We sell robotics kits to schools, and teachers keep asking for a tabletop sun tracker: a small solar panel that turns itself toward the sun or a hand lamp. I'd like to sell about 200 a year at around €90, so parts and material should stay under €40. It has to use the panel we already stock: 113 x 107 mm, 2 mm thick, 5 V 1.5 W, with a 12 x 10 x 4 mm lead exit on the back, 19 mm off the centreline. The panel's output must be free for experiments.

It should follow a light through 150° from side to side, and from 25° above the horizon up to overhead and 30° down the other side. It should cross from side to side within 5 seconds and point within 5° of the light. With the power off the panel must stay where it is. Supply is a 5 V, 2 A plug-in adapter, and it may draw 7 W at most. Use is indoors and dry (IP20), often on sunny windowsills, so say 50 °C. Shelf space is tight: it must swing inside a 280 mm circle, stay under 220 mm high in every position and weigh less than 300 g. It has to stand by itself on a desk lid sloping 10°. Rough classes will fix it to a board with 3 mm wood screws, and then it should survive a 10 N knock on the panel or anything that sticks out.

We're a filament-printing shop with a small mill and lathe. There is no money for moulds, and our round prints are only good to about 0.2 mm, so plan around that.

The designer's answer:

**What the classroom asks of it**

A light 25° above the horizon needs a panel slope of 65°. Overhead and 30° beyond makes the tilt range at least 95°, so the panel's weight pulls both ways. The worst knock is 10 N at the part farthest from the axes. The 10° desk lid limits how far the mass may hang out.

**Design decisions**

1. **Turn, then tilt.** A vertical pan axis carries a level tilt axis. Two crossed tilt axes would also follow the light, but the lower one would have to lift the upper drive. On a level table a pan axis lifts nothing. Its drive overcomes only friction, leads and inertia, an estimated 5 N mm at a gentle start.

2. **Two metal-geared micro servos, 1:1.** Each has 180° of travel, 180 N mm at stall and its own position feedback. I rate them at a third of stall, 60 N mm. Stepper motors would need drivers, reducers and homing switches, which the €40 does not favour. Stalled, each draws 0.65 A at 4.8 V, or 0.68 A at 5 V, so both take 2 x 0.68 x 5 = 6.8 W.

3. **A ball bearing carries the turntable.** A 10 N knock 165 mm above the bearing gives 1,650 N mm. The servo's own output bush is about 3.5 mm long and would see 1,650 / 3.5 = 470 N. A thin-section bearing, 35 x 44 x 5 mm, spreads the moment over a ball circle of about 39.5 mm, or 42 N. Its open middle also passes the leads. The servo's horn drives a slot in the hub by its flanks and is free along the axis, so the servo carries only torque. Slot play of 0.1 mm a side at 12.5 mm radius costs about 0.5° either way.

4. **Screws clamp both bearing rings.** The servo mount presses the outer ring against the base's lip. The hub draws the inner ring against the turntable through a 2 mm gap ring. A 0.2 mm gap in each joint makes the screws close on the ring first. The turntable runs 0.8 mm over the deck.

5. **The tilt servo rides with the panel.** Screwed by its flange to the outside of the near post, it would reach 41 mm from the pan axis, 13 mm past the turntable's edge. Instead it lies along the tilt axis between the posts. Its horn is screwed to the near post, and the servo turns itself, the cradle and the frame. A brass bush in the far post carries the other end.

6. **A spring holds the panel up.** The head, about 125 g, pulls on the tilt axis with up to 50 N mm. A powered servo could hold that, but with the power off the panel would sink. A counterweight has at most 28 mm of room under the axis, so it would weigh 50 / 28 / 9.81 = 0.18 kg and break the 300 g limit. An extension spring weighs 0.4 g. It runs from a pin 9 mm above the axis to one 39 mm out on the cradle. At 74° slope it pulls 5.5 N on a 9 mm lever, 49 N mm against the head's 49. On a level table it leaves at most 4 N mm over the range for gear friction.

7. **Tilt axis at 76 mm, with hard stops.** Lugs on the cradle land on the far post at 74° forward and 46° back. At the forward stop the sensor tab is 3.3 mm above the table, which settles the axis height. Horns fit their splines in 18° steps, so the zero can be 9° out. The firmware therefore creeps each axis onto both its stops once and stays 3° inside them. Pan stops at 79° either way, where a 2 mm steel pin in the deck meets the ends of a groove under the turntable. With the horn 9° out and 0.5° of slot play, the servo then turns at most 79 + 9 + 0.5 = 88.5° from its middle. Its own end comes at 90°, and a sideways knock there could damage its gears.

8. **Light sensing below the panel.** A tab under the frame's lower edge shades no cells once the panel faces the light. Two photoresistors look through 1.6 mm slits outside the walls of a shade. At 5° off, the wall's shadow covers about 15 x tan 5° = 1.3 mm of one slit. The shade's floor keeps table glare out but leans 23° from the panel's normal, so it cannot compare up with down. A second pair does that under one 4.8 mm window. At 5° off, the light covers 2.6 mm of one cell and 1.6 mm of the other. The shade is 37 mm long; 20 mm more would reach 141 mm and leave the 280 mm circle.

9. **A 77 mm foot and slow moves.** At worst the centre of mass lies 50 / 2.16 = 23 mm off the pan axis and about 58 mm up. The foot's edge is at 38 mm, so it tips at atan(15 / 58), about 14°. The firmware limits both axes to 60°/s, since full-speed servo moves can throw it over. Three slanted pockets take the wood screws.

10. **PETG prints, machined only where they must fit.** At 200 a year no mould pays. PLA softens near 60 °C, too close to a windowsill's 50 °C; PETG lasts to nearly 80 °C. A print good to 0.2 mm will not seat a bearing, so the base is bored to 44.02 mm and reamed to 2 mm for the stop pin, the hub milled to 34.98 mm and the pivot seat reamed to 6 mm. Most other bought parts get 0.2 mm a side.

11. **Leads through the middle.** With 158° of pan no slip ring is needed. The tilt servo, sensor and panel leads are tied to the cradle, turntable and base. They bow behind the far post, pass inside the bearing and hang in a loop of 66 to 70 mm. The supply lead has a third core that brings the panel's output out.

**How each piece is made**

- Base: printed on its deck, so the cone needs no support; bearing seat bored, stop pin's hole reamed.
- Pan hub: printed on its flange; journal milled.
- Turntable: printed disc down; pivot seat drilled and reamed in a jig.
- Cradle: printed on its far side, so layers run along the arm.
- Sensor arm: printed on edge, so layers run through the bend.
- Sensor tab: printed solid against stray light.
- Frame, cap, cover, servo mount and gap ring: printed flat, the frame with a brim.
- Pivot bush: turned from brass bar in one chucking.
- Boards: two-layer FR4, soldered.
- Bought: servos, horns, bearing, spring and pins, stop pin, panel, photoresistors, connectors, switch, grommet, spacers, cable ties, inserts and screws.

**Order of assembly and service**

1. Melt in the inserts and centre both servos.
2. Press the stop pin into the deck. Fit bearing and hub from below, then gap ring and turntable, with its groove over the pin, and drive the three hub screws.
3. Fit the pan servo and its horn to the mount and screw the mount into the base. Fit grommet and switch.
4. Build the sensor head, bond the panel into the frame and join them.
5. Fit the tilt servo and cap to the cradle, then the frame.
6. Lower the head between the posts and move it across into the near post. Fit bush, horn, pins and spring.
7. Thread the leads before their plug housings go on. Tie them and check the loop at both ends of pan.
8. Plug in the controller and close the cover.

For service, three screws free the cover, which drops 30 mm to reach the plugs.

**Check against the brief**

- Side to side 150°: to be tested. The stops leave 158°, and the firmware 158 - 2 x 3 = 152°. That can take 76 + 9 + 0.5 = 85.5° of the servo's travel to one side, and finding the stop 88.5°; its 180° is only nominal, so its real travel must be measured.
- Light from 25° high to 30° past overhead: met, 19° high to 43° past inside the firmware limits.
- Crossing in 5 s: to be tested with the firmware; its 60°/s limit allows 150 / 60 = 2.5 s.
- Pointing within 5°: to be tested; the shadows give a clear signal at 5°.
- Stays put unpowered: to be tested; it needs gear friction above 4 N mm on a level table and about 11 N mm on the 10° desk lid, where the spring no longer matches the weight.
- 7 W from 5 V, 2 A: not shown. Both servos stalled and the sensors on take 6.9 W, without the controller and on a nominal stall current; both draws must be measured. The firmware moves one servo at a time.
- Panel fit and free output: met; the recess is 113.6 x 107.6 mm, the lead exit clears the nearest rib by 2 mm, and the output has the supply lead's third core.
- IP20: met; the cable way is 4.8 x 9.5 mm and the sensor arm's window 10.4 mm wide, under the 12.5 mm limit.
- 50 °C: to be tested in full sun, which heats panel and frame above the air and nearer to PETG's 80 °C.
- 280 mm circle: met, 247 mm.
- 220 mm height: met, 199 mm at the backward stop.
- 300 g: met by estimate, about 220 g.
- 10° desk lid: to be tested. At rest it tips at about 14°, but moves use up part of that margin, and the plain printed foot must not slide.
- Wood screws: met, 3.4 mm holes.
- 10 N knock: not met yet. At the shade's tip it puts 10 x 123 / 12.7 = 97 N on a stop lug, about 38 MPa at its root. PETG yields at roughly 50 MPa at room temperature and a print at 50 °C at less, so the lugs must be made thicker. Sideways at the shade's tip it is 10 x 123 = 1,230 N mm against the pan servo's 180 at stall. At the ends of pan the stop pin takes that: 1,230 / 24.6 = 50 N, 2 mm above the deck. It bends the pin with 50 x 2 / 0.79 = 127 MPa, little for steel, and presses the PETG round it with up to 21 MPa. The lugs and the pin's seat are still to be tested, and so are knocks between the stops, which drive the gears of both servos backwards and can damage them. At about seven times stall torque, each drive needs a slipping clutch, which isn't in the model yet.
- €40: not costed; a priced parts list has to settle it before release. Printing, hobby servos and direct drive serve it.

Weak spot I accept: the 3.3 mm under the tab wants a flat table.

Weak spot I don't accept: unscrewed, a few tenths of a newton at the top edge push it over, and from a windowsill it can land on a child. Firmware without the speed limit needs the base screwed down. So does a windowsill: the instructions in the box must call for a board there that is itself fixed to the sill, since a loose one can come down with the tracker. Whether schools can do that is still to be asked of the buyer.

design.py (build123d, millimetres) builds the pieces and their assembly, and ends with product, the parts list, where each made piece names the folder of its shop programs. Its other words: bodies: what moves as one, the first standing still; joins: how the copies of a body hold; joints: a tree, each at 0 in the pose drawn; stops: copies that meet at the end of a range; springs: their two ends; cables: drawn only; order: each copy with the way it comes from, and how far; show: about six seconds of the product at work; in_place: wound, tied or threaded where it sits; yearly: how many are made in a year; spec: the ratings, loads, sizes and flows of such a product; drives: what moves each axis; tools: tool points with their payload. Part 1 of 2:

FILE: design.py
"""Two-axis solar tracker kit: printed cone, turntable, cradle, frame and sensor head on two micro servos."""
import math

from build123d import *


# ---- Axes. The head is drawn with X down the panel, Y along the tilt axis and Z toward the sun.
AXIS_Z = 76
TILT = 56
PAN_RANGE = (-79, 79)  # between the ends of the turntable's groove; the horn can add 9.5 degrees, and the servo's own end is at 90
TILT_RANGE = (-102, 18)  # 120 degrees between the cradle's stop lugs, ending before the shade meets the table
RAMP = 60  # degrees a second: the program moves no axis faster, so that the tracker stands without screws

# ---- Fits and fastenings
PLAY = 0.2  # a side, round bought parts in printed pockets
LEAD_IN = 0.4
INSERTS = {"M2": (2, 3), "M2.5": (2.5, 4), "M3": (3, 4)}  # thread, length; the hole is 1 larger than the thread; their knurl is not drawn
CLEAR = {2: 2.4, 2.5: 2.8, 3: 3.4}
SUNK_HEADS = {2: (4.48, 1.24, 1.3), 3: (6.72, 1.86, 2)}  # ISO 10642: head, its height, key
PILOT = 1.7  # 0.85 d, for 2 mm tapping screws in PETG

# ---- Metal-geared micro servo MG90S, from its bottom, with the shaft on the origin
SERVO_L, SERVO_W, SERVO_H = 23, 12.2, 23
SERVO_OFFSET = 5.5  # shaft to the middle of the case
FLANGE_L, FLANGE_Z, FLANGE_T, FLANGE_PITCH, FLANGE_HOLE = 32, 18.5, 2.4, 27.8, 2.1
TOWER_D, TOWER_H, BUMP_D, BUMP_X = 11.8, 28.5, 5.6, 6
SPLINE_D, SPLINE_ROOT, SPLINE_TEETH = 4.8, 4.3, 20
SHAFT_FOOT, SHAFT_TIP, SHAFT_TAPPED = 23, 32.5, 5.5
GEAR_D, GEAR_T = 9.6, 2  # the output gear, shut in the tower; its teeth are not drawn
SERVO_LEAD_Z = 3
SERVO_BACK = SERVO_L / 2 - SERVO_OFFSET  # shaft to the short end
FLANGE_HOLES = [SERVO_OFFSET + side * FLANGE_PITCH / 2 for side in (-1, 1)]

# ---- Horns, from their outer face
HORN_W, HORN_T, HORN_HUB, HORN_WEB, HORN_PITCH = 7.2, 1.6, 3.8, 1, 15
PAN_HORN_ARM, PAN_HORN_TIP, PAN_HORN_PLAY = 12.5, 5, 0.1
HORN_FACE = SHAFT_TIP + HORN_WEB  # over the servo's bottom

# ---- Base
FOOT_D, TOP_D, CONE_H, CONE_EDGE = 77, 60, 38, 0.6
WALL, DECK = 2, 2.4
CONE_LEAN = math.degrees(math.atan((FOOT_D - TOP_D) / 2 / CONE_H))
POCKET_D, POCKET_Z, POCKET_LEAN, POCKET_SEAT = 6.4, 11, 15, 6.2  # slanted pockets for 3 mm wood screws, if the user fixes it to a board
POCKET_ANGLES, POCKET_WALL = (0, 120, 240), 1.6
LEAD_ANGLE = 160  # the way that the supply lead runs off
GROMMET_ANGLE, GROMMET_Z = 150, 22
GROMMET_HOLE, GROMMET_D, GROMMET_LIP, GROMMET_BARB, GROMMET_SLOT, WIRE_D = 6, 8, 1.2, 0.8, 1, 1.2
SWITCH_ANGLE, SWITCH_Z, SWITCH_BODY, SWITCH_BEZEL = 180, 16.5, (8.2, 13.2, 9), (10, 15, 1.4)  # KCD11 rocker
SWITCH_PITCH, SWITCH_TAB = 5, 3
SEAT_SUNK, SEAT_T = 0.9, 1.6  # flat seats for the switch and the grommet
COVER_Z, COVER_T, COVER_D, COVER_SCREW_R, COVER_SCREW_ANGLE, BOSS_D = 0.4, 2.4, 71, 31, 90, 7.6
COLUMN_R = COVER_SCREW_R - BOSS_D / 2
VENT_L, VENT_W, VENT_PITCH, VENTS = 24, 2, 5, 5

# ---- Pan bearing: it carries the turntable, and the servo only turns it
BEARING_ID, BEARING_OD, BEARING_T = 35, 44, 5  # thin-section ball bearing 6707-2RS
INNER_RING_D, OUTER_RING_D, SEAL_SUNK = 37.8, 41.2, 0.3  # where its rings' faces end
SEAT_PLAY, NIP = 0.02, 0.2  # a push fit, on the seats' diameters; the gap that lets screws clamp a ring
LIP_T, HOUSING_D, GAP_RING_T = 1.2, 49.2, 2
BEARING_Z = CONE_H - LIP_T - BEARING_T
HOUSING_Z = BEARING_Z - LIP_T
HUB_FLANGE_T, HUB_PILOT_D, HUB_PILOT_H, HUB_SCREW_R, HUB_SCREW_ANGLES = 1.6, 13, 1.6, 13.6, (40, 140, 270)
HUB_Z = BEARING_Z - HUB_FLANGE_T
PAN_SERVO_Z = 3.5
MOUNT_Z = PAN_SERVO_Z + FLANGE_Z + FLANGE_T
MOUNT_T, MOUNT_NOSE_R, MOUNT_TONGUE_W, MOUNT_SCREW_R, MOUNT_SCREW_ANGLE, MOUNT_EAR_D = 5, 11, 19, 25.2, 30, 6.6

# ---- Cable way: through the turntable, and on through the hub inside the bearing
WAY_ANGLE, WAY_R, WAY_HUB_R, WAY_W, WAY_L = 108, 18.8, 13.5, 4.8, 9.5
CORE_TURN = WAY_ANGLE - 90  # hub, servo mount, pan servo and board have their Y toward the way
RIBBON_D = 0.9
BUNDLE_T = WIRE_D + RIBBON_D  # the leads of servo and panel lie on the sensor ribbon
TIE_POST_R = WAY_R + WAY_W / 2 + PLAY
TIE_POST_T, TIE_POST_H, TIE_POST_Z, TIE_BEAD, COLUMN_TIE_Z = 2.2, 8, 52, 0.8, 17

# ---- Controller board
BOARD_D, BOARD_T, BOARD_Z, BOARD_SCREW_R, BOARD_SCREW_ANGLE, BOARD_HOLE, STANDOFF_D = 53, 1.6, 5.6, 23.2, 90, 2.2, 6
BOARD_WINDOW, BOARD_WINDOW_Y = (14, 30, 1), -3  # width, length and corner, round the pan servo and its lead
# pins, pitch, housing beyond the end pins, housing before and behind the pins, socket height, plug height, pin hole
CONNECTORS = {
    "XH2": (2, 2.5, 2.45, 3.4, 2.35, 7, 9.8, 1), "XH3": (3, 2.5, 2.45, 3.4, 2.35, 7, 9.8, 0.95),
    **{f"PH{pins}": (pins, 2, 1.95, 2.8, 1.7, 6, 8, 0.75) for pins in (2, 3, 6)},
}
SOCKETS = {  # kind, middle of the pin row, turn
    "J1": ("XH3", (-20, -3), 270), "J2": ("PH3", (11.5, -17.4), 270), "J3": ("PH3", (11.5, -8.3), 270),
    "J4": ("PH6", (21.5, -1), 270), "J5": ("PH2", (11.5, -0.2), 270), "J6": ("XH2", (-12.5, -2), 270),
}

# ---- Turntable and posts
TABLE_Z, TABLE_TOP = BEARING_Z + BEARING_T + GAP_RING_T, 47.5
TABLE_D, TABLE_TOP_D = 55, 54
PAN_PIN_D, PAN_PIN_L, PAN_PIN_RISE, PAN_PIN_R, PAN_PIN_ANGLE = 2, 10, 3.2, 24.6, 0  # it stands in the deck and stops the turntable at the ends of a groove
POST_W, POST_IN, POST_OUT = 14, 16.6, 19.9
BUTTRESS_FOOT, BUTTRESS_TOP, BUTTRESS_Z, BUTTRESS_DRAFT = 4, 1, 69.3, 0.75  # behind the near post
HEAD_D, HEAD_RISE, PEAK_H, PEAK_R, PEAK_ANGLE = 21, 1.2, 13.6, 3, 45
GROOVE_W, GROOVE_DEPTH, GROOVE_X = 1.3, 0.8, 6
GROOVE_SPANS = [(-6, -1), (2.5, 7.8)]
GROOVE_ARC = [(-9, 2.4), (-6.7, 3.9), (-4.6, 6.8)]
FAR_W, FAR_IN, FAR_T = 10.5, 9, 3.4
FAR_KNEE, FAR_NECK, FAR_HEAD_D, FAR_HEAD_IN, FAR_HEAD_OUT, SADDLE_R = 55.5, 65.8, 13, 20.9, 24.9, 10.8  # the far post steps out round the cradle, which turns in its saddle
SPINE_W, SPINE_T = 3.6, 4  # behind the far post
BUSH_SEAT, BUSH_D, BUSH_BORE, BUSH_FLANGE_D, BUSH_FLANGE_T, BUSH_END_PLAY = 6, 5.9, 3.2, 8, 0.8, 0.4
HORN_PROUD, POST_ROOT = 0.4, 0.6

# ---- Cradle and its cap, in the head's frame
TILT_SERVO_Y = HORN_FACE - POST_OUT - HORN_PROUD
CRADLE_WALL, POCKET_FLOOR = 1.6, TILT_SERVO_Y + 0.3
CRADLE_FAR = POCKET_FLOOR + INSERTS["M3"][1]
CRADLE_NEAR = TILT_SERVO_Y - FLANGE_Z - FLANGE_T
CRADLE_W = SERVO_W + 2 * (PLAY + CRADLE_WALL)
CRADLE_BACK = SERVO_BACK + PLAY + CRADLE_WALL
CRADLE_EDGE, CAP_END = 2.4, 25
CAP_T = 6.6
CAP_FACE = CRADLE_NEAR - CAP_T
FOOT_L, FOOT_T, FOOT_HOLES, FOOT_BLEND, FOOT_CORNER, FOOT_PILOT = 44, 3, (35, 18), 4, 2, 1.2
FLANGE_BOSS_D, FLANGE_PILOT_L = 5, 8
LUG_D, LUG_H, LUG_T, LUGS = 6, 5.6, 2, [(-11, 5.5), (11, 21)]
SPACER_D, SPACER_L = 5, 6
LUG_Y = CAP_FACE + LUG_T + SPACER_L
LEAD_SLOT = 4.6  # open from the pocket's mouth to the far face: the servo's lead and the rear flange screw pass along it
STOP_REACH, STOP_TIP, STOP_ROOT = 16, 3.2, 6.2  # lugs that land on the flanks of the far post
TIE_SLOT, TIE_Z, TIE_WALL, TIE_W, TIE_T = (3.2, 1.6), 28, 2, 2.5, 1

# ---- Balance spring, from a pin over the idle pivot to a pin on the cradle
# The head weighs on the tilt axis with 50 N mm x sin(slope + HEAD_LEAN). The spring takes that off to within 4 N mm, on both sides of level.
HEAD_LEAN = 6  # of the head's centre of mass from the panel's normal
SPRING_CRANK, SPRING_ARM, SPRING_BOSS_D = 9, 39, 8.4  # the pins' distances from the axis
SPRING_WIRE, SPRING_D, SPRING_COILS, SPRING_FREE = 0.45, 5, 19, 17
SPRING_Y = FAR_HEAD_OUT + 3
PIN_D, PIN_GROOVE_D, PIN_GROOVE_W, PIN_END, PIN_KEY = 4, 2.4, 1, 2, 2
POST_PIN = Vector(0, 0, SPRING_CRANK).rotate(Axis.Y, -HEAD_LEAN)
SPRING_SPAN = Vector(0, 0, SPRING_ARM).rotate(Axis.Y, TILT) - POST_PIN

# ---- Frame and panel
FRAME_X, FRAME_L, FRAME_W, FRAME_BACK, FRAME_T = -5.5, 126, 120, 44.5, 8
FRAME_CORNER, FRAME_EDGE, FRAME_BACK_EDGE, FRAME_CROWN = 4.5, 3, 1.8, 1.4
PANEL_L, PANEL_W, PANEL_X, PANEL_FACE, PANEL_PLAY = 113, 107, -5.5, 51.7, 0.3
PANEL_T, LEDGE, RIB_W, FRAME_BOSS_D = 2, 2, 6, 8.4
CELL_L, CELL_W, CELL_T, CELL_ROWS, CELL_PITCH, CELL_GAP = 18.4, 46, 0.2, 5, 20, 0.8
RIBBON_W, RIBBON_T, RIBBON_Y = 2.2, 0.1, 29
JUNCTION, JUNCTION_AT = (12, 10, 4), (-6, 19)  # potted lead exit on the panel's back
ARM_SCREW_X = 45

# ---- Sensor head: X down the tab from its top edge, Z out of its face
TAB_BEND, TAB_AT = 16, (FRAME_X + FRAME_L / 2 + 0.4, 47)
TAB_L, TAB_W, TAB_T, TAB_CORNER = 30, 36, 4, 3
TAB_HOLES = [(x, y) for x in (3.2, 25.4) for y in (-12, 12)]  # the far pair mirrors the near one
SHADE_L, SHADE_LEAN, SHADE_WALL, SHADE_W, SHADE_FLOOR_W, SHADE_TOP, SHADE_FLOOR = 37, 7, 1.4, 14, 16.5, 9, 21
SHADE_CORNER, TAB_EDGE = 1, 0.6
SLIT_W, SLIT_L = 1.6, 3.6  # a light slit at the root of each wall, for left and right
LDR_D, LDR_W, LDR_H, LDR_PITCH, LDR_SEAT, LDR_APART = 5.1, 4.3, 2.1, 3.4, 2.8, 4.9
# The eye, down in the channel: one window over the cells for up and down. It stands on the panel's normal through their middle, so they balance when the panel faces the sun
# It is a slot, so narrow that the walls shade neither cell before it has shut off both
EYE_X, EYE_H, EYE_W, EYE_WINDOW, EYE_FOOT, EYE_WALL = 17.4, 7.4, 1.4, 4.8, 8.8, 1.2
EYE_WINDOW_X = EYE_X - (EYE_H - LDR_H) * math.tan(math.radians(TAB_BEND))
SLITS = [((SHADE_TOP + SHADE_FLOOR) / 2, side * (SHADE_W + SLIT_W) / 2) for side in (-1, 1)]
SENSORS = [(x, y, 0) for x, y in SLITS] + [(EYE_X + side * LDR_APART / 2, 0, 90) for side in (-1, 1)]
SENSOR_BOARD_L, SENSOR_BOARD_W, SENSOR_BOARD_T, SENSOR_BOARD_CORNER = 28, 30.6, 1, 2
SENSOR_BOARD_X = (TAB_HOLES[0][0] + TAB_HOLES[2][0]) / 2
SENSOR_SOCKET_X, SENSOR_SOCKET_MOUTH = 10, 2.6  # JST SH, 6 pins
TONGUE_X, TONGUE_T = 34, 4  # the arm's seat on the frame
ARM_T, KEEL_T, KEEL_END_T, KEEL_W, KEEL_X = 2, 6, 2.2, 14, 0.4  # behind the board the arm is thin at its edges and thick in the middle
ARM_WINDOW, ARM_RECESS = (1.6, 16.5, 10.4, 2.5), (11.1, 26.8, 20, 1.2)  # from, to, width, corner or depth

LOW, HIGH = (Align.CENTER, Align.CENTER, Align.MIN), (Align.CENTER, Align.CENTER, Align.MAX)
TAB_PLANE = Plane(Location((TAB_AT[0], 0, TAB_AT[1]), (0, TAB_BEND, 0)))


def insert_r(size):
    return (INSERTS[size][0] + 1) / 2


def cone_r(z):
    return FOOT_D / 2 - z * math.tan(math.radians(CONE_LEAN))


def polar(r, angle, z=0):
    return Vector(r * math.cos(math.radians(angle)), r * math.sin(math.radians(angle)), z)


def wall_plane(angle, z, sunk=0):
    """Tangent to the cone, X level and Z outward."""
    out = polar(math.cos(math.radians(CONE_LEAN)), angle, math.sin(math.radians(CONE_LEAN)))
    return Plane(polar(cone_r(z), angle, z), x_dir=polar(1, angle + 90), z_dir=out).offset(-sunk)


def pocket_plane(angle):
    """Square to a screw pocket where it opens in the cone's wall, Z up along the screw."""
    up = polar(math.sin(math.radians(POCKET_LEAN)), angle, math.cos(math.radians(POCKET_LEAN)))
    return Plane(polar(cone_r(POCKET_Z), angle, POCKET_Z), x_dir=polar(1, angle + 90), z_dir=up)


def across(y):
    """A sketch plane square to the tilt axis at y; it shows X and Z, and faces the near side."""
    return Plane.XZ.offset(-y)


def mouth(plane, d):
    """Lead-in at the mouth of a hole; the plane's Z points out of the hole."""
    with Locations(plane):
        Cone(d / 2, d / 2 + LEAD_IN, LEAD_IN, align=HIGH, mode=Mode.SUBTRACT)


def spline(play=0):
    return [tuple(polar((SPLINE_ROOT if k % 2 else SPLINE_D) / 2 + play, k * 180 / SPLINE_TEETH))[:2] for k in range(2 * SPLINE_TEETH)]


def tower_outline(play=0):
    with BuildSketch() as tower:
        Circle(TOWER_D / 2 + play)
        with Locations((BUMP_X / 2, 0)):
            SlotCenterToCenter(BUMP_X, BUMP_D + 2 * play)
    return tower.sketch


def pan_horn_outline(play=0):
    with BuildSketch() as arms:
        Circle(HORN_W / 2 + play)
        Polygon(*[(x, y * ((PAN_HORN_TIP if x else HORN_W) / 2 + play)) for x, y in ((-PAN_HORN_ARM, -1), (0, -1), (PAN_HORN_ARM, -1), (PAN_HORN_ARM, 1), (0, 1), (-PAN_HORN_ARM, 1))], align=None)
        with GridLocations(2 * PAN_HORN_ARM, 0, 2, 1):
            Circle(PAN_HORN_TIP / 2 + play)
    return arms.sketch


def housing_outline():
    with BuildSketch() as outline:
        Circle(HOUSING_D / 2)
        with PolarLocations(MOUNT_SCREW_R, 3, MOUNT_SCREW_ANGLE):
            Circle(MOUNT_EAR_D / 2)
    return outline.sketch


def pin_row(kind):
    pins, pitch = CONNECTORS[kind][:2]
    return [((k - (pins - 1) / 2) * pitch, 0) for k in range(pins)]


def on_board(ref):
    return Location((*SOCKETS[ref][1], 0), (0, 0, SOCKETS[ref][2]))


# ================================================================ made pieces
def make_base():
    switch, grommet = wall_plane(SWITCH_ANGLE, SWITCH_Z, SEAT_SUNK), wall_plane(GROMMET_ANGLE, GROMMET_Z, SEAT_SUNK / 2)
    with BuildPart() as room:  # the hollow, less the pockets' bosses, the cover's columns and the switch's pad
        Cone(cone_r(0) - WALL, cone_r(CONE_H - DECK) - WALL, CONE_H - DECK, align=LOW)
        with Locations(*[pocket_plane(angle) for angle in POCKET_ANGLES]):
            Cylinder(POCKET_D / 2 + POCKET_WALL, 3 * POCKET_Z, mode=Mode.SUBTRACT)
        with BuildSketch(Plane.XY.offset(COVER_Z + COVER_T)):
            with PolarLocations(COVER_SCREW_R + BOSS_D / 2, 3, COVER_SCREW_ANGLE):
                RectangleRounded(2 * BOSS_D, BOSS_D, 1)
        extrude(amount=CONE_H, mode=Mode.SUBTRACT)
        with BuildSketch(switch):
            Rectangle(SWITCH_BEZEL[0] + 3, SWITCH_BEZEL[1] + 3)
        extrude(amount=-SEAT_T, mode=Mode.SUBTRACT)
    with BuildPart() as base:
        Cone(FOOT_D / 2, TOP_D / 2, CONE_H, align=LOW)
        chamfer(base.edges().filter_by(GeomType.CIRCLE).sort_by(Axis.Z)[-1], CONE_EDGE)  # a flat takes the place of the round at the bed
        fillet(base.edges().filter_by(GeomType.CIRCLE).sort_by(Axis.Z)[0], CONE_EDGE)
        add(room.part, mode=Mode.SUBTRACT)
        # housing of the pan bearing, which goes in from below against the deck's lip
        with BuildSketch(Plane.XY.offset(HOUSING_Z)):
            add(housing_outline(), rotation=CORE_TURN)
            with Locations(polar(PAN_PIN_R, PAN_PIN_ANGLE)):  # boss for the stop pin
                Circle(MOUNT_EAR_D / 2)
        extrude(amount=CONE_H - DECK - HOUSING_Z)
        with Locations((0, 0, HOUSING_Z)):
            Cylinder((BEARING_OD + SEAT_PLAY) / 2, BEARING_Z + BEARING_T - HOUSING_Z, align=LOW, mode=Mode.SUBTRACT)
            Cylinder(OUTER_RING_D / 2, CONE_H - HOUSING_Z, align=LOW, mode=Mode.SUBTRACT)
            with PolarLocations(MOUNT_SCREW_R, 3, MOUNT_SCREW_ANGLE + CORE_TURN):
                Cylinder(insert_r("M2"), INSERTS["M2"][1] + 1.6, align=LOW, mode=Mode.SUBTRACT)
        chamfer([e for wire in base.faces().filter_by(Plane.XY).filter_by_position(Axis.Z, HOUSING_Z - 0.1, HOUSING_Z + 0.1)[0].inner_wires() for e in wire.edges()], LEAD_IN)
        with Locations(Rot(0, 0, COVER_SCREW_ANGLE)), Locations((COLUMN_R + TIE_POST_T + TIE_SLOT[1] / 2, 0, COLUMN_TIE_Z)):  # slot for the tie that holds the moving leads
            Box(TIE_SLOT[1], BOSS_D, TIE_SLOT[0], mode=Mode.SUBTRACT)
        with Locations(polar(PAN_PIN_R, PAN_PIN_ANGLE, CONE_H)):
            Cylinder(PAN_PIN_D / 2, PAN_PIN_L - PAN_PIN_RISE, align=HIGH, mode=Mode.SUBTRACT)
        for angle in POCKET_ANGLES:
            with Locations(pocket_plane(angle).offset(-POCKET_SEAT)):
                Cylinder(POCKET_D / 2, 3 * POCKET_Z, align=LOW, mode=Mode.SUBTRACT)
                Cone(CLEAR[3] / 2, POCKET_D / 2, (POCKET_D - CLEAR[3]) / 2, align=HIGH, mode=Mode.SUBTRACT)
                Cylinder(CLEAR[3] / 2, POCKET_Z, align=HIGH, mode=Mode.SUBTRACT)
        with Locations((0, 0, COVER_Z + COVER_T)), PolarLocations(COVER_SCREW_R, 3, COVER_SCREW_ANGLE):
            Cylinder(insert_r("M3"), INSERTS["M3"][1] + 2.5, align=LOW, mode=Mode.SUBTRACT)
        for k in range(3):
            mouth(Plane(polar(COVER_SCREW_R, COVER_SCREW_ANGLE + 120 * k, COVER_Z + COVER_T), z_dir=(0, 0, -1)), 2 * insert_r("M3"))
        with Locations(switch):
            Box(SWITCH_BEZEL[0] + 2 * PLAY, SWITCH_BEZEL[1] + 2 * PLAY, WALL, align=LOW, mode=Mode.SUBTRACT)
            Box(SWITCH_BODY[0] + 2 * PLAY, SWITCH_BODY[1] + 2 * PLAY, 2 * WALL, align=HIGH, mode=Mode.SUBTRACT)
        with Locations(grommet):
            Cylinder(GROMMET_D / 2 + PLAY, WALL, align=LOW, mode=Mode.SUBTRACT)
            Cylinder(GROMMET_HOLE / 2, 2 * WALL, align=HIGH, mode=Mode.SUBTRACT)
        with Locations(grommet.offset(-SEAT_T)):
            Cylinder(GROMMET_D / 2 + PLAY, WALL, align=HIGH, mode=Mode.SUBTRACT)
    return base.part


def make_cover():
    with BuildPart() as cover:
        with BuildSketch() as plate:
            Circle(COVER_D / 2)
            with PolarLocations(cone_r(POCKET_Z) - (POCKET_Z - COVER_Z) * math.tan(math.radians(POCKET_LEAN)), 3):
                Circle(POCKET_D / 2 + POCKET_WALL + 4 * PLAY, mode=Mode.SUBTRACT)
            fillet([v for v in plate.vertices() if abs(math.hypot(v.X, v.Y) - COVER_D / 2) < 0.01], 1)
        extrude(amount=COVER_T)
        chamfer(cover.faces().sort_by(Axis.Z)[0].edges() + cover.faces().sort_by(Axis.Z)[-1].edges(), LEAD_IN)
        with BuildSketch():
            with GridLocations(0, VENT_PITCH, 1, VENTS):
                SlotOverall(VENT_L, VENT_W)
        extrude(amount=COVER_T, mode=Mode.SUBTRACT)
        with PolarLocations(BOARD_SCREW_R, 3, BOARD_SCREW_ANGLE + CORE_TURN):
            Cylinder(STANDOFF_D / 2, BOARD_Z - COVER_Z, align=LOW)
        with Locations((0, 0, BOARD_Z - COVER_Z)), PolarLocations(BOARD_SCREW_R, 3, BOARD_SCREW_ANGLE + CORE_TURN):
            Hole(insert_r("M2"), INSERTS["M2"][1] + 1.2)
        with PolarLocations(COVER_SCREW_R, 3, COVER_SCREW_ANGLE), Locations(Plane.XY.reverse()):
            CounterSinkHole(CLEAR[3] / 2, SUNK_HEADS[3][0] / 2, counter_sink_angle=90)
    return cover.part


def make_servo_mount():  # its rim clamps the bearing's outer ring, and its tongue carries the pan servo
    with BuildPart() as mount:
        with BuildSketch():
            add(housing_outline())
        extrude(amount=HOUSING_Z - NIP - MOUNT_Z)
        Cylinder((BEARING_OD - PLAY) / 2, BEARING_Z - MOUNT_Z, align=LOW)
        with Locations((0, 0, MOUNT_T)):
            Cylinder(OUTER_RING_D / 2, BEARING_Z, align=LOW, mode=Mode.SUBTRACT)
        with BuildSketch() as window:  # the leads swing round the tongue, clear of both its edges
            Circle(OUTER_RING_D / 2)
            Circle(MOUNT_NOSE_R, mode=Mode.SUBTRACT)
            Rectangle(MOUNT_TONGUE_W, OUTER_RING_D, align=(Align.CENTER, Align.MAX), mode=Mode.SUBTRACT)
            fillet([v for v in window.vertices() if v.Y < -MOUNT_NOSE_R], 2)
            with Locations((0, -SERVO_OFFSET)):
                Rectangle(SERVO_W + 2 * PLAY, SERVO_L + 2 * PLAY)
        extrude(amount=MOUNT_T, mode=Mode.SUBTRACT)
        chamfer(mount.faces().sort_by(Axis.Z)[0].edges(), LEAD_IN)
        chamfer(mount.faces().sort_by(Axis.Z)[-1].outer_wire().edges(), PLAY)
        with BuildSketch():
            with Locations(*[(0, -x) for x in FLANGE_HOLES]):
                Circle(PILOT / 2)
            with PolarLocations(MOUNT_SCREW_R, 3, MOUNT_SCREW_ANGLE):
                Circle(CLEAR[2] / 2)
        extrude(amount=BEARING_Z - MOUNT_Z, mode=Mode.SUBTRACT)
    return mount.part


def make_pan_hub():  # screwed under the turntable, it clamps the bearing's inner ring
    top, journal = TABLE_Z - NIP - HUB_Z, (BEARING_ID - SEAT_PLAY) / 2
    room_r, room_h = BUMP_X + BUMP_D / 2 + 3 * PLAY, PAN_SERVO_Z + TOWER_H + 3 * PLAY - HUB_Z
    with BuildPart() as hub:
        with BuildSketch(Plane.XZ) as half:  # hollow over the servo's gear tower, with a roof at 45 degrees
            Polygon((room_r, 0), (INNER_RING_D / 2, 0), (INNER_RING_D / 2, HUB_FLANGE_T), (journal, HUB_FLANGE_T), (journal, top), (HUB_PILOT_D / 2, top), (HUB_PILOT_D / 2, top + HUB_PILOT_H),
                    (HORN_W / 2, top + HUB_PILOT_H), (HORN_W / 2, room_h + room_r - HORN_W / 2), (room_r, room_h), align=None)
            chamfer([half.vertices().group_by(Axis.Y)[k].sort_by(Axis.X)[-1] for k in (0, -2, -1)], LEAD_IN)
        revolve(axis=Axis.Z)
        with BuildSketch():  # the horn drives by its flanks and is free along the axis
            add(pan_horn_outline(PAN_HORN_PLAY))
            with Locations((0, WAY_HUB_R)):
                SlotOverall(WAY_L, WAY_W)
        extrude(amount=top + HUB_PILOT_H, mode=Mode.SUBTRACT)
        chamfer([e for wire in hub.faces().sort_by(Axis.Z)[0].inner_wires() for e in wire.edges()], LEAD_IN)
        with Locations(*[Plane(polar(HUB_SCREW_R, angle), z_dir=(0, 0, -1)) for angle in HUB_SCREW_ANGLES]):
            CounterSinkHole(CLEAR[2] / 2, SUNK_HEADS[2][0] / 2, top, counter_sink_angle=90)
    return hub.part


def make_gap_ring():  # between the bearing's inner ring and the turntable, it sets the gap over the deck
    with BuildPart() as ring:
        with BuildSketch():
            Circle(INNER_RING_D / 2)
            Circle((BEARING_ID + PLAY) / 2, mode=Mode.SUBTRACT)
        extrude(amount=GAP_RING_T)
    return ring.part


def make_turntable():
    top, axis, knee = TABLE_TOP - TABLE_Z, AXIS_Z - TABLE_Z, FAR_KNEE - TABLE_Z
    neck, horn_floor = FAR_NECK - TABLE_Z, -POST_OUT - HORN_PROUD + HORN_T
    peak = axis + PEAK_H + PEAK_R * (1 / math.sin(math.radians(PEAK_ANGLE)) - 1)
    with BuildPart() as table:
        Cone(TABLE_D / 2, TABLE_TOP_D / 2, top, align=LOW)
        chamfer(table.faces().sort_by(Axis.Z)[0].edges(), LEAD_IN)
        fillet(table.faces().sort_by(Axis.Z)[-1].edges(), LEAD_IN)
        # near post: a round head, with the post's point standing over it
        with BuildSketch(across(-POST_IN)) as near:
            shoulder = peak - POST_W / 2 / math.tan(math.radians(PEAK_ANGLE))
            Polygon((-POST_W / 2, top), (POST_W / 2, top), (POST_W / 2, shoulder), (0, peak), (-POST_W / 2, shoulder), align=None)
            fillet(near.vertices().sort_by(Axis.Y)[-1], PEAK_R)
            with Locations((0, axis + HEAD_RISE)):
                Circle(HEAD_D / 2)
        extrude(amount=POST_OUT - POST_IN)
        chamfer([e for e in table.faces().filter_by(Plane.XZ).sort_by(Axis.Y)[0].edges() if e.center().Z > top + 1], PLAY)
        with BuildSketch(across(-POST_OUT)):
            for low, high in GROOVE_SPANS:
                with Locations((GROOVE_X, axis + (low + high) / 2)):
                    SlotOverall(high - low, GROOVE_W, rotation=90)
            with BuildLine(mode=Mode.PRIVATE) as bow:
                ThreePointArc(*[(x, axis + z) for x, z in GROOVE_ARC])
            SlotArc(bow.edge(), GROOVE_W)
        extrude(amount=-GROOVE_DEPTH, mode=Mode.SUBTRACT)
        for z, depth in ((top, BUTTRESS_FOOT), (BUTTRESS_Z - TABLE_Z, BUTTRESS_TOP)):  # buttress
            with BuildSketch(Plane.XY.offset(z)):
                crest = POST_W / 2 - BUTTRESS_DRAFT * depth
                Polygon((-POST_W / 2, -POST_IN), (POST_W / 2, -POST_IN), (crest, depth - POST_IN), (-crest, depth - POST_IN), align=None)
        loft(ruled=True)
        # far post
        back = FAR_IN + FAR_T
        with BuildSketch(Plane.YZ):
            Polygon((FAR_IN, top), (back, top), (back, knee), (FAR_HEAD_OUT, neck), (FAR_HEAD_OUT, axis), (FAR_IN, axis), align=None)
        extrude(amount=FAR_W / 2, both=True)
        with Locations(across(FAR_HEAD_IN)), Locations((0, axis)):
            Cylinder(SADDLE_R, FAR_HEAD_IN - FAR_IN, align=LOW, mode=Mode.SUBTRACT)
        with BuildSketch(Plane.XY.offset(top)):
            Polygon((-FAR_W / 2, back), (FAR_W / 2, back), (SPINE_W / 2, back + SPINE_T), (-SPINE_W / 2, back + SPINE_T), align=None)
        extrude(amount=knee + SPINE_T - top)
        with BuildSketch(across(FAR_HEAD_OUT)):
            with Locations((0, axis)):
                Circle(FAR_HEAD_D / 2)
                SlotCenterPoint((POST_PIN.X / 2, POST_PIN.Z / 2), (POST_PIN.X, POST_PIN.Z), SPRING_BOSS_D)
        extrude(amount=FAR_HEAD_OUT - FAR_HEAD_IN)
        fillet([e for e in table.edges().filter_by(GeomType.LINE).filter_by_position(Axis.Z, top - 0.01, top + 0.01)], POST_ROOT)
        with Locations(across(FAR_HEAD_OUT)), Locations((0, axis)):
            Cylinder(BUSH_SEAT / 2, FAR_HEAD_OUT - FAR_HEAD_IN, align=LOW, mode=Mode.SUBTRACT)
            with Locations((POST_PIN.X, POST_PIN.Z)):
                Cylinder(insert_r("M3"), FAR_HEAD_OUT - FAR_HEAD_IN, align=LOW, mode=Mode.SUBTRACT)
        mouth(Plane((0, FAR_HEAD_OUT, axis), z_dir=(0, 1, 0)), BUSH_SEAT)
        # seat of the tilt horn, with holes for its hub and for its lower screw's insert
        with BuildSketch(across(horn_floor)):
            with Locations((0, axis - HORN_PITCH / 2)):
                SlotCenterToCenter(HORN_PITCH, HORN_W + 2 * PLAY, rotation=90)
        extrude(amount=HORN_T, mode=Mode.SUBTRACT)
        with BuildSketch(across(horn_floor)):
            with Locations((0, axis)):
                Circle(HORN_W / 2 + PLAY)
            with Locations((0, axis - HORN_PITCH)):
                Circle(insert_r("M2.5"))
        extrude(amount=-2 * INSERTS["M2.5"][1], mode=Mode.SUBTRACT)
        mouth(Plane((0, -POST_IN, axis), z_dir=(0, 1, 0)), HORN_W + 2 * PLAY)
        # seat of the hub's pilot, three inserts and the cable way
        Cylinder(HUB_PILOT_D / 2 + PLAY, HUB_PILOT_H + 2 * PLAY, align=LOW, mode=Mode.SUBTRACT)
        with Locations(*[polar(HUB_SCREW_R, angle + CORE_TURN) for angle in HUB_SCREW_ANGLES]):
            Cylinder(insert_r("M2"), INSERTS["M2"][1] + 1.2, align=LOW, mode=Mode.SUBTRACT)
        chamfer([e for wire in table.faces().sort_by(Axis.Z)[0].inner_wires() for e in wire.edges()], LEAD_IN)
        for z, r, flare in ((0, WAY_HUB_R, 2 * LEAD_IN), (2 * LEAD_IN, WAY_HUB_R, 0), (top - 2 * LEAD_IN, WAY_R, 0), (top, WAY_R, PLAY)):
            with BuildSketch(Plane.XY.offset(z)):
                with PolarLocations(r, 1, WAY_ANGLE):
                    SlotOverall(WAY_L + flare, WAY_W + flare, rotation=90)
        loft(ruled=True, mode=Mode.SUBTRACT)
        # groove over the base's stop pin, which touches its ends at the ends of the range
        half_pin = math.degrees(math.asin(PAN_PIN_D / 2 / PAN_PIN_R))
        with BuildSketch():
            Circle(PAN_PIN_R + PAN_PIN_D / 2 + 2 * PLAY)
            Circle(PAN_PIN_R - PAN_PIN_D / 2 - 2 * PLAY, mode=Mode.SUBTRACT)
            Polygon((0, 0), *[tuple(polar(TABLE_D, PAN_PIN_ANGLE + turn))[:2] for turn in (-PAN_RANGE[1] - half_pin, 0, half_pin - PAN_RANGE[0])], align=None, mode=Mode.INTERSECT)
        extrude(amount=CONE_H + PAN_PIN_RISE - TABLE_Z + 2 * PLAY, mode=Mode.SUBTRACT)
        # the leads are tied to a post beside the way; its bead keeps the tie on
        face, rear, tip = TIE_POST_R, TIE_POST_R + TIE_POST_T, top + TIE_POST_H
        with BuildSketch(Plane.XZ.rotated((0, 0, WAY_ANGLE))) as post:
            Polygon((face, top), (rear, top), (rear, tip - 2 * TIE_BEAD), (rear + TIE_BEAD, tip - TIE_BEAD), (rear + TIE_BEAD, tip), (face, tip), align=None)
            fillet(post.vertices().group_by(Axis.Y)[-1].sort_by(Axis.X)[0], TIE_BEAD)
        extrude(amount=BOSS_D / 2, both=True)
    return table.part


BUSH_L = FAR_HEAD_OUT + BUSH_END_PLAY + BUSH_FLANGE_T - CRADLE_FAR


def make_pivot_bush():  # clamped to the cradle, it turns in the far post
    with BuildPart() as bush:
        with BuildSketch(Plane.XZ) as half:
            Polygon((BUSH_BORE / 2, 0), (BUSH_FLANGE_D / 2, 0), (BUSH_FLANGE_D / 2, BUSH_FLANGE_T), (BUSH_D / 2, BUSH_FLANGE_T), (BUSH_D / 2, BUSH_L), (BUSH_BORE / 2, BUSH_L), align=None)
            chamfer(half.vertices().group_by(Axis.Y)[-1].sort_by(Axis.X)[-1], LEAD_IN)
        revolve(axis=Axis.Z)
    return bush.part


def cradle_outline(end):
    with BuildSketch() as outline:
        with Locations((0, (end - CRADLE_BACK) / 2)):
            Rectangle(CRADLE_W, end + CRADLE_BACK)
        fillet(outline.vertices().group_by(Axis.Y)[0], CRADLE_EDGE)
    return outline.sketch


def lug_outline():
    with BuildSketch() as lugs:
        for x, z in LUGS:
            with Locations((x - math.copysign(LUG_D / 3, x), z)):
                SlotCenterToCenter(LUG_D * 2 / 3, LUG_D)
    return lugs.sketch


def make_cradle():
    foot, seat = FRAME_BACK - FOOT_T, TILT_SERVO_Y - FLANGE_Z
    with BuildPart() as lugs:
        with BuildSketch(across(LUG_Y)):
            add(lug_outline())
        extrude(amount=-2 * LUG_H)
        with BuildSketch():
            reach = LUGS[1][0] + LUG_D / 2
            Polygon((-reach, LUG_Y), (reach, LUG_Y), (reach, LUG_Y + LUG_H - 1), (0, LUG_Y + LUG_H - 1 + reach), (-reach, LUG_Y + LUG_H - 1), align=None)
        extrude(amount=foot, mode=Mode.INTERSECT)
    with BuildPart() as cradle:
        with BuildSketch(across(CRADLE_FAR)) as side:
            add(cradle_outline(foot))
            with Locations((0, foot + FOOT_T / 2)):
                Rectangle(FOOT_L, FOOT_T)
            fillet([v for v in side.vertices() if abs(v.Y - foot) < 0.01 and abs(v.X) < CRADLE_W], FOOT_BLEND)
        extrude(amount=CRADLE_FAR - CRADLE_NEAR)
        with Locations((0, 0, foot)):  # foot for the frame
            Box(FOOT_L, 2 * CRADLE_FAR, FOOT_T, align=LOW)
        chamfer(cradle.edges().filter_by(Axis.Z).group_by(Axis.X)[0] + cradle.edges().filter_by(Axis.Z).group_by(Axis.X)[-1], FOOT_CORNER)
        with BuildSketch(Plane.XY.offset(FRAME_BACK)) as pilot:  # it centres between the frame's ribs
            Rectangle(*(pitch - RIB_W - 2 * PLAY for pitch in FOOT_HOLES))
            chamfer(pilot.vertices(), FOOT_CORNER)
        extrude(amount=FOOT_PILOT, taper=45)
        add(lugs.part)  # for the cap, running out into the wall at 45 degrees
        with BuildSketch(across(CRADLE_FAR)):  # stop lugs, each drawn as it lies against the far post at its end of the range
            for side, end in zip((-1, 1), TILT_RANGE):
                corners = [(side * (FAR_W / 2 + x), z) for x, z in ((0, 0), (0, -STOP_REACH), (STOP_TIP, -STOP_REACH), (STOP_ROOT, 0))]
                Polygon(*corners[::side], align=None, rotation=TILT + end)
        extrude(amount=INSERTS["M3"][1])
        # servo pocket, flange seat and the slot for its lead
        with Locations(across(POCKET_FLOOR)), Locations((0, SERVO_OFFSET)):
            Box(SERVO_W + 2 * PLAY, SERVO_L + 2 * PLAY, SERVO_H, align=LOW, mode=Mode.SUBTRACT)
        with Locations(across(seat)), Locations((0, SERVO_OFFSET)):
            Box(SERVO_W + 2 * PLAY, FLANGE_L + 4 * PLAY, FLANGE_T, align=LOW, mode=Mode.SUBTRACT)
        chamfer([e for e in cradle.edges().filter_by(Axis.Z).filter_by_position(Axis.Y, CRADLE_NEAR - 0.01, CRADLE_NEAR + 0.01) if abs(e.center().X) < SERVO_W / 2 + 2 * PLAY], LEAD_IN)
        with Locations((0, 0, -SERVO_BACK - PLAY)):
            Box(LEAD_SLOT, 2 * CRADLE_FAR, CRADLE_WALL, align=HIGH, mode=Mode.SUBTRACT)
        with Locations(across(seat)), Locations((0, FLANGE_HOLES[1])):
            Cylinder(PILOT / 2, FLANGE_PILOT_L, align=HIGH, mode=Mode.SUBTRACT)
        with BuildSketch(across(LUG_Y)):
            with Locations(*LUGS):
                Circle(insert_r("M2"))
        extrude(amount=1 - LUG_H, mode=Mode.SUBTRACT)
        with Locations(across(CRADLE_FAR)):  # insert of the idle pivot
            Cylinder(insert_r("M3"), INSERTS["M3"][1], align=LOW, mode=Mode.SUBTRACT)
        # the arm is a hollow box; a tie goes round its far wall and clamps the leads on it
        with BuildSketch(across(CRADLE_FAR - TIE_WALL)):
            with Locations((0, (CAP_END + foot) / 2)):
                RectangleRounded(SERVO_W, foot - CAP_END, 2)
        extrude(amount=CRADLE_FAR - CRADLE_NEAR, mode=Mode.SUBTRACT)
        with Locations(across(CRADLE_FAR)), Locations((0, SPRING_ARM)):  # boss and insert of the spring's pin
            Cylinder(SPRING_BOSS_D / 2, INSERTS["M3"][1] + 1, align=LOW)
            Cylinder(insert_r("M3"), INSERTS["M3"][1] + 1, align=LOW, mode=Mode.SUBTRACT)
        with Locations((0, CRADLE_FAR - TIE_WALL - TIE_SLOT[1] / 2, TIE_Z)):
            Box(CRADLE_W, TIE_SLOT[1], TIE_SLOT[0], mode=Mode.SUBTRACT)
        with Locations((0, 0, FRAME_BACK)), GridLocations(*FOOT_HOLES, 2, 2):
            Hole(CLEAR[3] / 2, FOOT_T)
    return cradle.part


def make_cap():
    with BuildPart() as cap:
        with BuildSketch(across(CRADLE_NEAR)):
            add(cradle_outline(CAP_END))
            with Locations((0, FLANGE_HOLES[0] + 1)):  # ear for the servo's rear flange screw
                SlotCenterToCenter(2, FLANGE_BOSS_D + 1, rotation=90)
        extrude(amount=CAP_T)
        with BuildSketch(across(CAP_FACE)):
            add(lug_outline())
        extrude(amount=-LUG_T)
        chamfer(cap.faces().sort_by(Axis.Y)[0].edges(), PLAY)
        # room for the gear case and the front flange screw's head
        with BuildSketch(across(CRADLE_NEAR)):
            with Locations((0, SERVO_OFFSET)):
                Rectangle(SERVO_W + 2 * PLAY, SERVO_L + 2 * PLAY)
            with Locations((0, FLANGE_HOLES[1])):
                Circle(FLANGE_BOSS_D / 2)
        extrude(amount=SERVO_H - FLANGE_Z - FLANGE_T + 3 * PLAY, mode=Mode.SUBTRACT)
        with BuildSketch(across(CRADLE_NEAR)):
            add(tower_outline(PLAY), rotation=90)
            with Locations((0, FLANGE_HOLES[0])):
                Circle(PILOT / 2)
        extrude(amount=CAP_T, mode=Mode.SUBTRACT)
        with Locations(across(CAP_FACE)), Locations(*LUGS):  # countersunk, to pass the near post
            CounterSinkHole(CLEAR[2] / 2, SUNK_HEADS[2][0] / 2, LUG_T, counter_sink_angle=90)
    return cap.part


def make_frame():
    top, seat = FRAME_X - FRAME_L / 2, PANEL_FACE - PANEL_T - FRAME_BACK
    with BuildPart() as frame:
        with BuildSketch() as outline:
            with BuildLine():
                Polyline((top, -FRAME_W / 2), (top + FRAME_L, -FRAME_W / 2), (top + FRAME_L, FRAME_W / 2), (top, FRAME_W / 2))
                ThreePointArc((top, FRAME_W / 2), (top - FRAME_CROWN, 0), (top, -FRAME_W / 2))
            make_face()
            fillet(outline.vertices(), FRAME_CORNER)
        extrude(amount=FRAME_T)
        fillet(frame.faces().sort_by(Axis.Z)[-1].edges(), FRAME_EDGE)
        chamfer(frame.faces().sort_by(Axis.Z)[0].edges(), FRAME_BACK_EDGE)  # a flat takes the place of the round at the bed
        fillet(frame.edges().filter_by_position(Axis.Z, FRAME_BACK_EDGE - 0.01, FRAME_BACK_EDGE + 0.01), FRAME_EDGE)
        with Locations((PANEL_X, 0, seat)):
            Box(PANEL_L + 2 * PANEL_PLAY, PANEL_W + 2 * PANEL_PLAY, FRAME_T, align=LOW, mode=Mode.SUBTRACT)
        chamfer(frame.faces().sort_by(Axis.Z)[-1].inner_wires()[0].edges(), LEAD_IN)
        # windows between a ledge and four ribs, which cross at the cradle's bosses
        bosses = [tuple(spot.position) for spot in GridLocations(*FOOT_HOLES, 2, 2)] + [(ARM_SCREW_X, side * FOOT_HOLES[1] / 2) for side in (-1, 1)]
        with BuildSketch():
            with Locations((PANEL_X, 0)):
                RectangleRounded(PANEL_L - 2 * LEDGE, PANEL_W - 2 * LEDGE, FRAME_EDGE)
            with GridLocations(FOOT_HOLES[0], 0, 2, 1):
                Rectangle(RIB_W, FRAME_W, mode=Mode.SUBTRACT)
            with GridLocations(0, FOOT_HOLES[1], 1, 2):
                Rectangle(2 * FRAME_L, RIB_W, mode=Mode.SUBTRACT)
            with Locations(*bosses):
                Circle(FRAME_BOSS_D / 2, mode=Mode.SUBTRACT)
            with Locations(*bosses):
                Circle(insert_r("M3"))
        extrude(amount=seat, mode=Mode.SUBTRACT)
        for x, y, *_ in bosses:
            mouth(Plane((x, y, 0), z_dir=(0, 0, -1)), 2 * insert_r("M3"))
    return frame.part


def make_sensor_arm():  # carries the tab below the frame, in the head's frame
    def point(x, z):
        spot = TAB_PLANE.from_local_coords((x, 0, z))
        return spot.X, spot.Z

    front, end = -SENSOR_BOARD_T, SENSOR_BOARD_X + SENSOR_BOARD_L / 2
    back, keel, tongue, heel = front - ARM_T, front - KEEL_T, FRAME_BACK - TONGUE_T, FRAME_X + FRAME_L / 2 - FRAME_BACK_EDGE
    section = Plane(TAB_PLANE.from_local_coords((KEEL_X, 0, 0)), x_dir=(0, 1, 0), z_dir=TAB_PLANE.x_dir)
    with BuildPart() as arm:
        with BuildSketch(Plane.XZ) as side:
            Polygon((TONGUE_X, tongue), (heel, tongue), point(ARM_WINDOW[1], keel), point(end, front - KEEL_END_T), point(end, front), point(0, front), (heel + PLAY, FRAME_BACK), (TONGUE_X, FRAME_BACK), align=None)
            ends = side.vertices().sort_by(Axis.X)
            fillet(ends[:2] + ends[-2:], 0.8)
        extrude(amount=SENSOR_BOARD_W / 2, both=True)
        with BuildSketch(section):
            Polygon((KEEL_W / 2, keel - PLAY), (SENSOR_BOARD_W / 2, keel - PLAY), (SENSOR_BOARD_W / 2, back), align=None)
            mirror(about=Plane.YZ)
        extrude(amount=TAB_L, mode=Mode.SUBTRACT)
        with BuildSketch(TAB_PLANE):
            with Locations((end, 0)), GridLocations(0, SENSOR_BOARD_W, 1, 2):
                RegularPolygon(SENSOR_BOARD_CORNER, 4)
        extrude(amount=2 * keel, mode=Mode.SUBTRACT)
        # a window for the ribbon's plug, and a recess for the board's resistors and solder joints
        with BuildSketch(TAB_PLANE) as window:
            with Locations(((ARM_WINDOW[0] + ARM_WINDOW[1]) / 2, 0)):
                Rectangle(ARM_WINDOW[1] - ARM_WINDOW[0], ARM_WINDOW[2])
            chamfer(window.vertices(), ARM_WINDOW[3])
        extrude(amount=2 * keel, mode=Mode.SUBTRACT)
        with BuildSketch(TAB_PLANE.offset(front)) as recess:
            with Locations(((ARM_RECESS[0] + ARM_RECESS[1]) / 2, 0)):
                Rectangle(ARM_RECESS[1] - ARM_RECESS[0], ARM_RECESS[2])
            chamfer(recess.vertices().group_by(Axis.X)[-1], 2 * SENSOR_BOARD_CORNER)
        extrude(amount=-ARM_RECESS[3], taper=45, mode=Mode.SUBTRACT)
        with Locations(*[TAB_PLANE * Location((x, y, back), (180, 0, 0)) for x, y in TAB_HOLES]):
            CounterSinkHole(CLEAR[2] / 2, SUNK_HEADS[2][0] / 2, ARM_T, counter_sink_angle=90)
            Cylinder(SUNK_HEADS[2][0] / 2 + PLAY / 2, KEEL_T, align=LOW, mode=Mode.SUBTRACT)
        with Locations((ARM_SCREW_X, 0, FRAME_BACK)), GridLocations(0, FOOT_HOLES[1], 1, 2):
            Hole(CLEAR[3] / 2, TONGUE_T)
    return arm.part


def make_sensor_tab():
    rake = TAB_T * math.tan(math.radians(TAB_BEND))
    shade = Plane(Location((SHADE_FLOOR, 0, TAB_T), (0, SHADE_LEAN, 0)))
    with BuildPart() as tab:
        with BuildSketch(Plane.XZ):
            Polygon((0, 0), (TAB_L, 0), (TAB_L, TAB_T), (-rake, TAB_T), align=None)
        extrude(amount=TAB_W / 2, both=True)
        fillet(tab.edges().filter_by(Axis.Z).group_by(Axis.X)[-1], TAB_CORNER)
        fillet([e for e in tab.faces().sort_by(Axis.Z)[-1].edges() if e.center().X > 0], TAB_EDGE)
        # the shade: two walls between the left and the right sensor, on a floor that keeps the table's glare off the eye
        with BuildSketch(shade.offset(-TAB_T / 2)):
            with Locations((SHADE_WALL / 2, 0)):
                Rectangle(SHADE_WALL, SHADE_FLOOR_W)
            with Locations(((SHADE_TOP - SHADE_FLOOR) / 2, 0)), GridLocations(0, SHADE_W - SHADE_WALL, 1, 2):
                Rectangle(SHADE_FLOOR - SHADE_TOP, SHADE_WALL)
        extrude(amount=SHADE_L + TAB_T / 2)
        tip = tab.faces().filter_by(shade).sort_by(Axis.Z)[-1]
        fillet(tip.edges().group_by(Axis.X)[0], SHADE_CORNER)
        brow = EYE_WINDOW_X - EYE_WINDOW / 2 - EYE_WALL
        with Locations((brow, 0, TAB_T)):  # the eye's block, between the walls
            Box(SHADE_FLOOR + SHADE_WALL / 2 - brow, SHADE_W - SHADE_WALL, EYE_H - TAB_T, align=(Align.MIN, Align.CENTER, Align.MIN))
        with BuildSketch(Plane.XZ):
            Polygon((EYE_X - EYE_FOOT / 2, LDR_SEAT), (EYE_X + EYE_FOOT / 2, LDR_SEAT), (EYE_WINDOW_X + EYE_WINDOW / 2, EYE_H), (EYE_WINDOW_X - EYE_WINDOW / 2, EYE_H), align=None)
        extrude(amount=EYE_W / 2, both=True, mode=Mode.SUBTRACT)
        with BuildSketch():
            with Locations(*SLITS):
                RectangleRounded(LDR_D + 2 * PLAY, LDR_W + 2 * PLAY, 1)
            with Locations((EYE_X, 0)):
                RectangleRounded(LDR_APART + LDR_W + 2 * PLAY, LDR_D + 2 * PLAY, 1)
        extrude(amount=LDR_SEAT, mode=Mode.SUBTRACT)
        with BuildSketch():
            with Locations(*SLITS):
                Rectangle(SLIT_L, SLIT_W)
            with Locations(*TAB_HOLES):
                Circle(insert_r("M2"))
        extrude(amount=TAB_T, mode=Mode.SUBTRACT)
    return tab.part


def make_controller_board():
    with BuildPart() as board:
        with BuildSketch():
            Circle(BOARD_D / 2)
            with Locations((0, BOARD_WINDOW_Y)):
                RectangleRounded(*BOARD_WINDOW, mode=Mode.SUBTRACT)
            with PolarLocations(BOARD_SCREW_R, 3, BOARD_SCREW_ANGLE):
                Circle(BOARD_HOLE / 2, mode=Mode.SUBTRACT)
            for ref, (kind, _, _) in SOCKETS.items():
                with Locations(on_board(ref)), Locations(*pin_row(kind)):
                    Circle(CONNECTORS[kind][7] / 2, mode=Mode.SUBTRACT)
        extrude(amount=BOARD_T)
    return board.part


def make_sensor_board():  # its parts side faces away from the tab
    with BuildPart() as board:
        with BuildSketch():
            with Locations((SENSOR_BOARD_X, 0)):
                RectangleRounded(SENSOR_BOARD_L, SENSOR_BOARD_W, SENSOR_BOARD_CORNER)
            with Locations(*TAB_HOLES):
                Circle(BOARD_HOLE / 2, mode=Mode.SUBTRACT)
            with Locations(*[Location((x, y), turn) for x, y, turn in SENSORS]), GridLocations(LDR_PITCH, 0, 2, 1):
                Circle(0.4, mode=Mode.SUBTRACT)
        extrude(amount=SENSOR_BOARD_T)
    return board.part


# ================================================================ bought pieces
def make_servo_case():
    with BuildPart() as case:
        with BuildSketch():
            with Locations((SERVO_OFFSET, 0)):
                RectangleRounded(SERVO_L, SERVO_W, 0.8)
        extrude(amount=SERVO_H)
        with BuildSketch(Plane.XY.offset(FLANGE_Z)):
            with Locations((SERVO_OFFSET, 0)):
                RectangleRounded(FLANGE_L, SERVO_W, 0.8)
            with Locations(*[(x, 0) for x in FLANGE_HOLES]):
                Circle(FLANGE_HOLE / 2, mode=Mode.SUBTRACT)
        extrude(amount=FLANGE_T)
        with BuildSketch(Plane.XY.offset(SERVO_H)):
            add(tower_outline())
        extrude(amount=TOWER_H - SERVO_H)
        with Locations((0, 0, TOWER_H)):
            Hole(SPLINE_D / 2 + 0.03, TOWER_H - SHAFT_FOOT)
        with Locations((0, 0, SHAFT_FOOT)):
            Cylinder(GEAR_D / 2 + PLAY, GEAR_T + 0.05, align=LOW, mode=Mode.SUBTRACT)
    return case.part

def make_servo_output():
    with BuildPart() as output:
        with Locations((0, 0, SHAFT_FOOT)):
            Cylinder(GEAR_D / 2, GEAR_T, align=LOW)
            Cylinder(SPLINE_D / 2, TOWER_H - SHAFT_FOOT, align=LOW)
        with BuildSketch(Plane.XY.offset(TOWER_H)):
            Polygon(*spline(), align=None)
        extrude(amount=SHAFT_TIP - TOWER_H)
        with Locations((0, 0, SHAFT_TIP)):
            Hole(2.5 / 2, SHAFT_TAPPED)
    return output.part


def make_horn(outline, holes, d):
    with BuildPart() as horn:
        with BuildSketch():
            add(outline)
        extrude(amount=-HORN_T)
        Cylinder(HORN_W / 2 - 0.1, HORN_HUB, align=HIGH)
        with BuildSketch(Plane.XY.offset(-HORN_WEB)):
            Polygon(*spline(0.02), align=None)
        extrude(amount=-HORN_HUB, mode=Mode.SUBTRACT)
        Hole(CLEAR[2.5] / 2, HORN_HUB)
        mouth(Plane((0, 0, -HORN_HUB), z_dir=(0, 0, -1)), SPLINE_ROOT + 0.1)
        with Locations(*[(x, 0) for x in holes]):
            Hole(d / 2, HORN_T)
    return horn.part


def make_tilt_horn():
    with BuildSketch() as arm:
        with Locations((HORN_PITCH / 2, 0)):
            SlotCenterToCenter(HORN_PITCH, HORN_W)
    return make_horn(arm.sketch, [HORN_PITCH], CLEAR[2.5])


def make_pan_horn():
    return make_horn(pan_horn_outline(), [-PAN_HORN_ARM, PAN_HORN_ARM], 1.2)


def make_inner_ring():
    with BuildPart() as ring:
        Cylinder(INNER_RING_D / 2, BEARING_T, align=LOW)
        Hole(BEARING_ID / 2)
        chamfer(ring.edges().filter_by(GeomType.CIRCLE).group_by(SortBy.RADIUS)[0], SEAL_SUNK)
    return ring.part


def make_outer_ring():  # with its seals
    with BuildPart() as ring:
        Cylinder(BEARING_OD / 2, BEARING_T, align=LOW)
        chamfer(ring.edges().filter_by(GeomType.CIRCLE), SEAL_SUNK)
        with Locations(Plane.XY.offset(BEARING_T), Plane.XY.reverse()):
            Hole(OUTER_RING_D / 2, SEAL_SUNK)
        Hole(INNER_RING_D / 2 + 0.03)
    return ring.part


def make_balance_spring():  # along Z from the middle of one pin to that of the other; its coils are drawn as a tube
    loop, length = (SPRING_D - SPRING_WIRE) / 2, SPRING_SPAN.length
    centre = loop - (SPRING_WIRE + PIN_GROOVE_D) / 2
    with BuildPart() as spring:
        with BuildSketch(Plane.XY.offset(centre + loop / 2 + SPRING_WIRE)):
            Circle(SPRING_D / 2)
            Circle(SPRING_D / 2 - 2 * SPRING_WIRE, mode=Mode.SUBTRACT)
        extrude(amount=length - 2 * (centre + loop / 2 + SPRING_WIRE))
        with Locations(Plane.XZ), Locations((0, centre), (0, length - centre)):
            Torus(loop, SPRING_WIRE / 2)
    return spring.part


def make_spring_pin(groove):  # it stands on z = 0, with its groove at that height
    with BuildPart() as pin:
        Cylinder(INSERTS["M3"][0] / 2, INSERTS["M3"][1], align=HIGH)
        Cylinder(PIN_D / 2, groove + PIN_GROOVE_W / 2 + PIN_END, align=LOW)
        chamfer(pin.faces().sort_by(Axis.Z)[0].edges() + pin.faces().sort_by(Axis.Z)[-1].edges(), 0.3)
        with BuildSketch(Plane.XY.offset(groove)):
            Circle(PIN_D / 2)
            Circle(PIN_GROOVE_D / 2, mode=Mode.SUBTRACT)
        extrude(amount=PIN_GROOVE_W / 2, both=True, mode=Mode.SUBTRACT)
        with BuildSketch(pin.faces().sort_by(Axis.Z)[-1]):
            RegularPolygon(PIN_KEY / 2, 6, major_radius=False)
        extrude(amount=-0.7 * PIN_END, mode=Mode.SUBTRACT)
    return pin.part


def make_stop_pin():
    with BuildPart() as pin:
        Cylinder(PAN_PIN_D / 2, PAN_PIN_L, align=HIGH)
        chamfer(pin.edges().filter_by(GeomType.CIRCLE), 0.3)
    return pin.part


def make_panel_laminate():
    with BuildPart() as laminate:
        Box(PANEL_L, PANEL_W, PANEL_T, align=HIGH)
        with Locations((JUNCTION_AT[0] - PANEL_X, JUNCTION_AT[1], -PANEL_T)):
            Box(*JUNCTION, align=HIGH)
    return laminate.part


def make_slab(length, width, thickness):
    with BuildPart() as slab:
        Box(length, width, thickness, align=LOW)
    return slab.part


def make_photoresistor():  # GL5528, standing on the board
    with BuildPart() as ldr:
        with BuildSketch():
            Circle(LDR_D / 2)
            Rectangle(LDR_D, LDR_W, mode=Mode.INTERSECT)
        extrude(amount=LDR_H)
        with GridLocations(LDR_PITCH, 0, 2, 1):
            Cylinder(0.25, SENSOR_BOARD_T + 0.8, align=HIGH)
    return ldr.part


def housing(kind, inset=0):
    """Outline of a socket's shroud, or with inset of its plug, which has a key rib on the front."""
    pins, pitch, end, front, rear = CONNECTORS[kind][:5]
    with BuildSketch() as outline:
        with Locations((0, (rear - front) / 2)):
            Rectangle((pins - 1) * pitch + 2 * (end - inset), front + rear - 2 * inset)
        if inset:
            with Locations((0, inset / 2 - front)):
                Rectangle(1.2, inset)
    return outline.sketch


SHROUD, SOCKET_FLOOR = 0.7, 1.6


def make_socket(kind):
    with BuildPart() as socket:
        with BuildSketch():
            add(housing(kind))
        extrude(amount=CONNECTORS[kind][5])
        with BuildSketch(Plane.XY.offset(SOCKET_FLOOR)):
            add(housing(kind, SHROUD))
        extrude(amount=CONNECTORS[kind][5], mode=Mode.SUBTRACT)
        with Locations((0, 0, -BOARD_T - 1.5)), Locations(*pin_row(kind)):
            Cylinder(0.3, BOARD_T + 0.5 + CONNECTORS[kind][5], align=LOW)
    return socket.part


def make_plug(kind):
    with BuildPart() as plug:
        with BuildSketch(Plane.XY.offset(SOCKET_FLOOR)):
            add(housing(kind, SHROUD))
        extrude(amount=CONNECTORS[kind][6] - SOCKET_FLOOR)
        with Locations(*pin_row(kind)):
            Cylinder(0.3, CONNECTORS[kind][5] - 0.5, align=LOW, mode=Mode.SUBTRACT)
    return plug.part
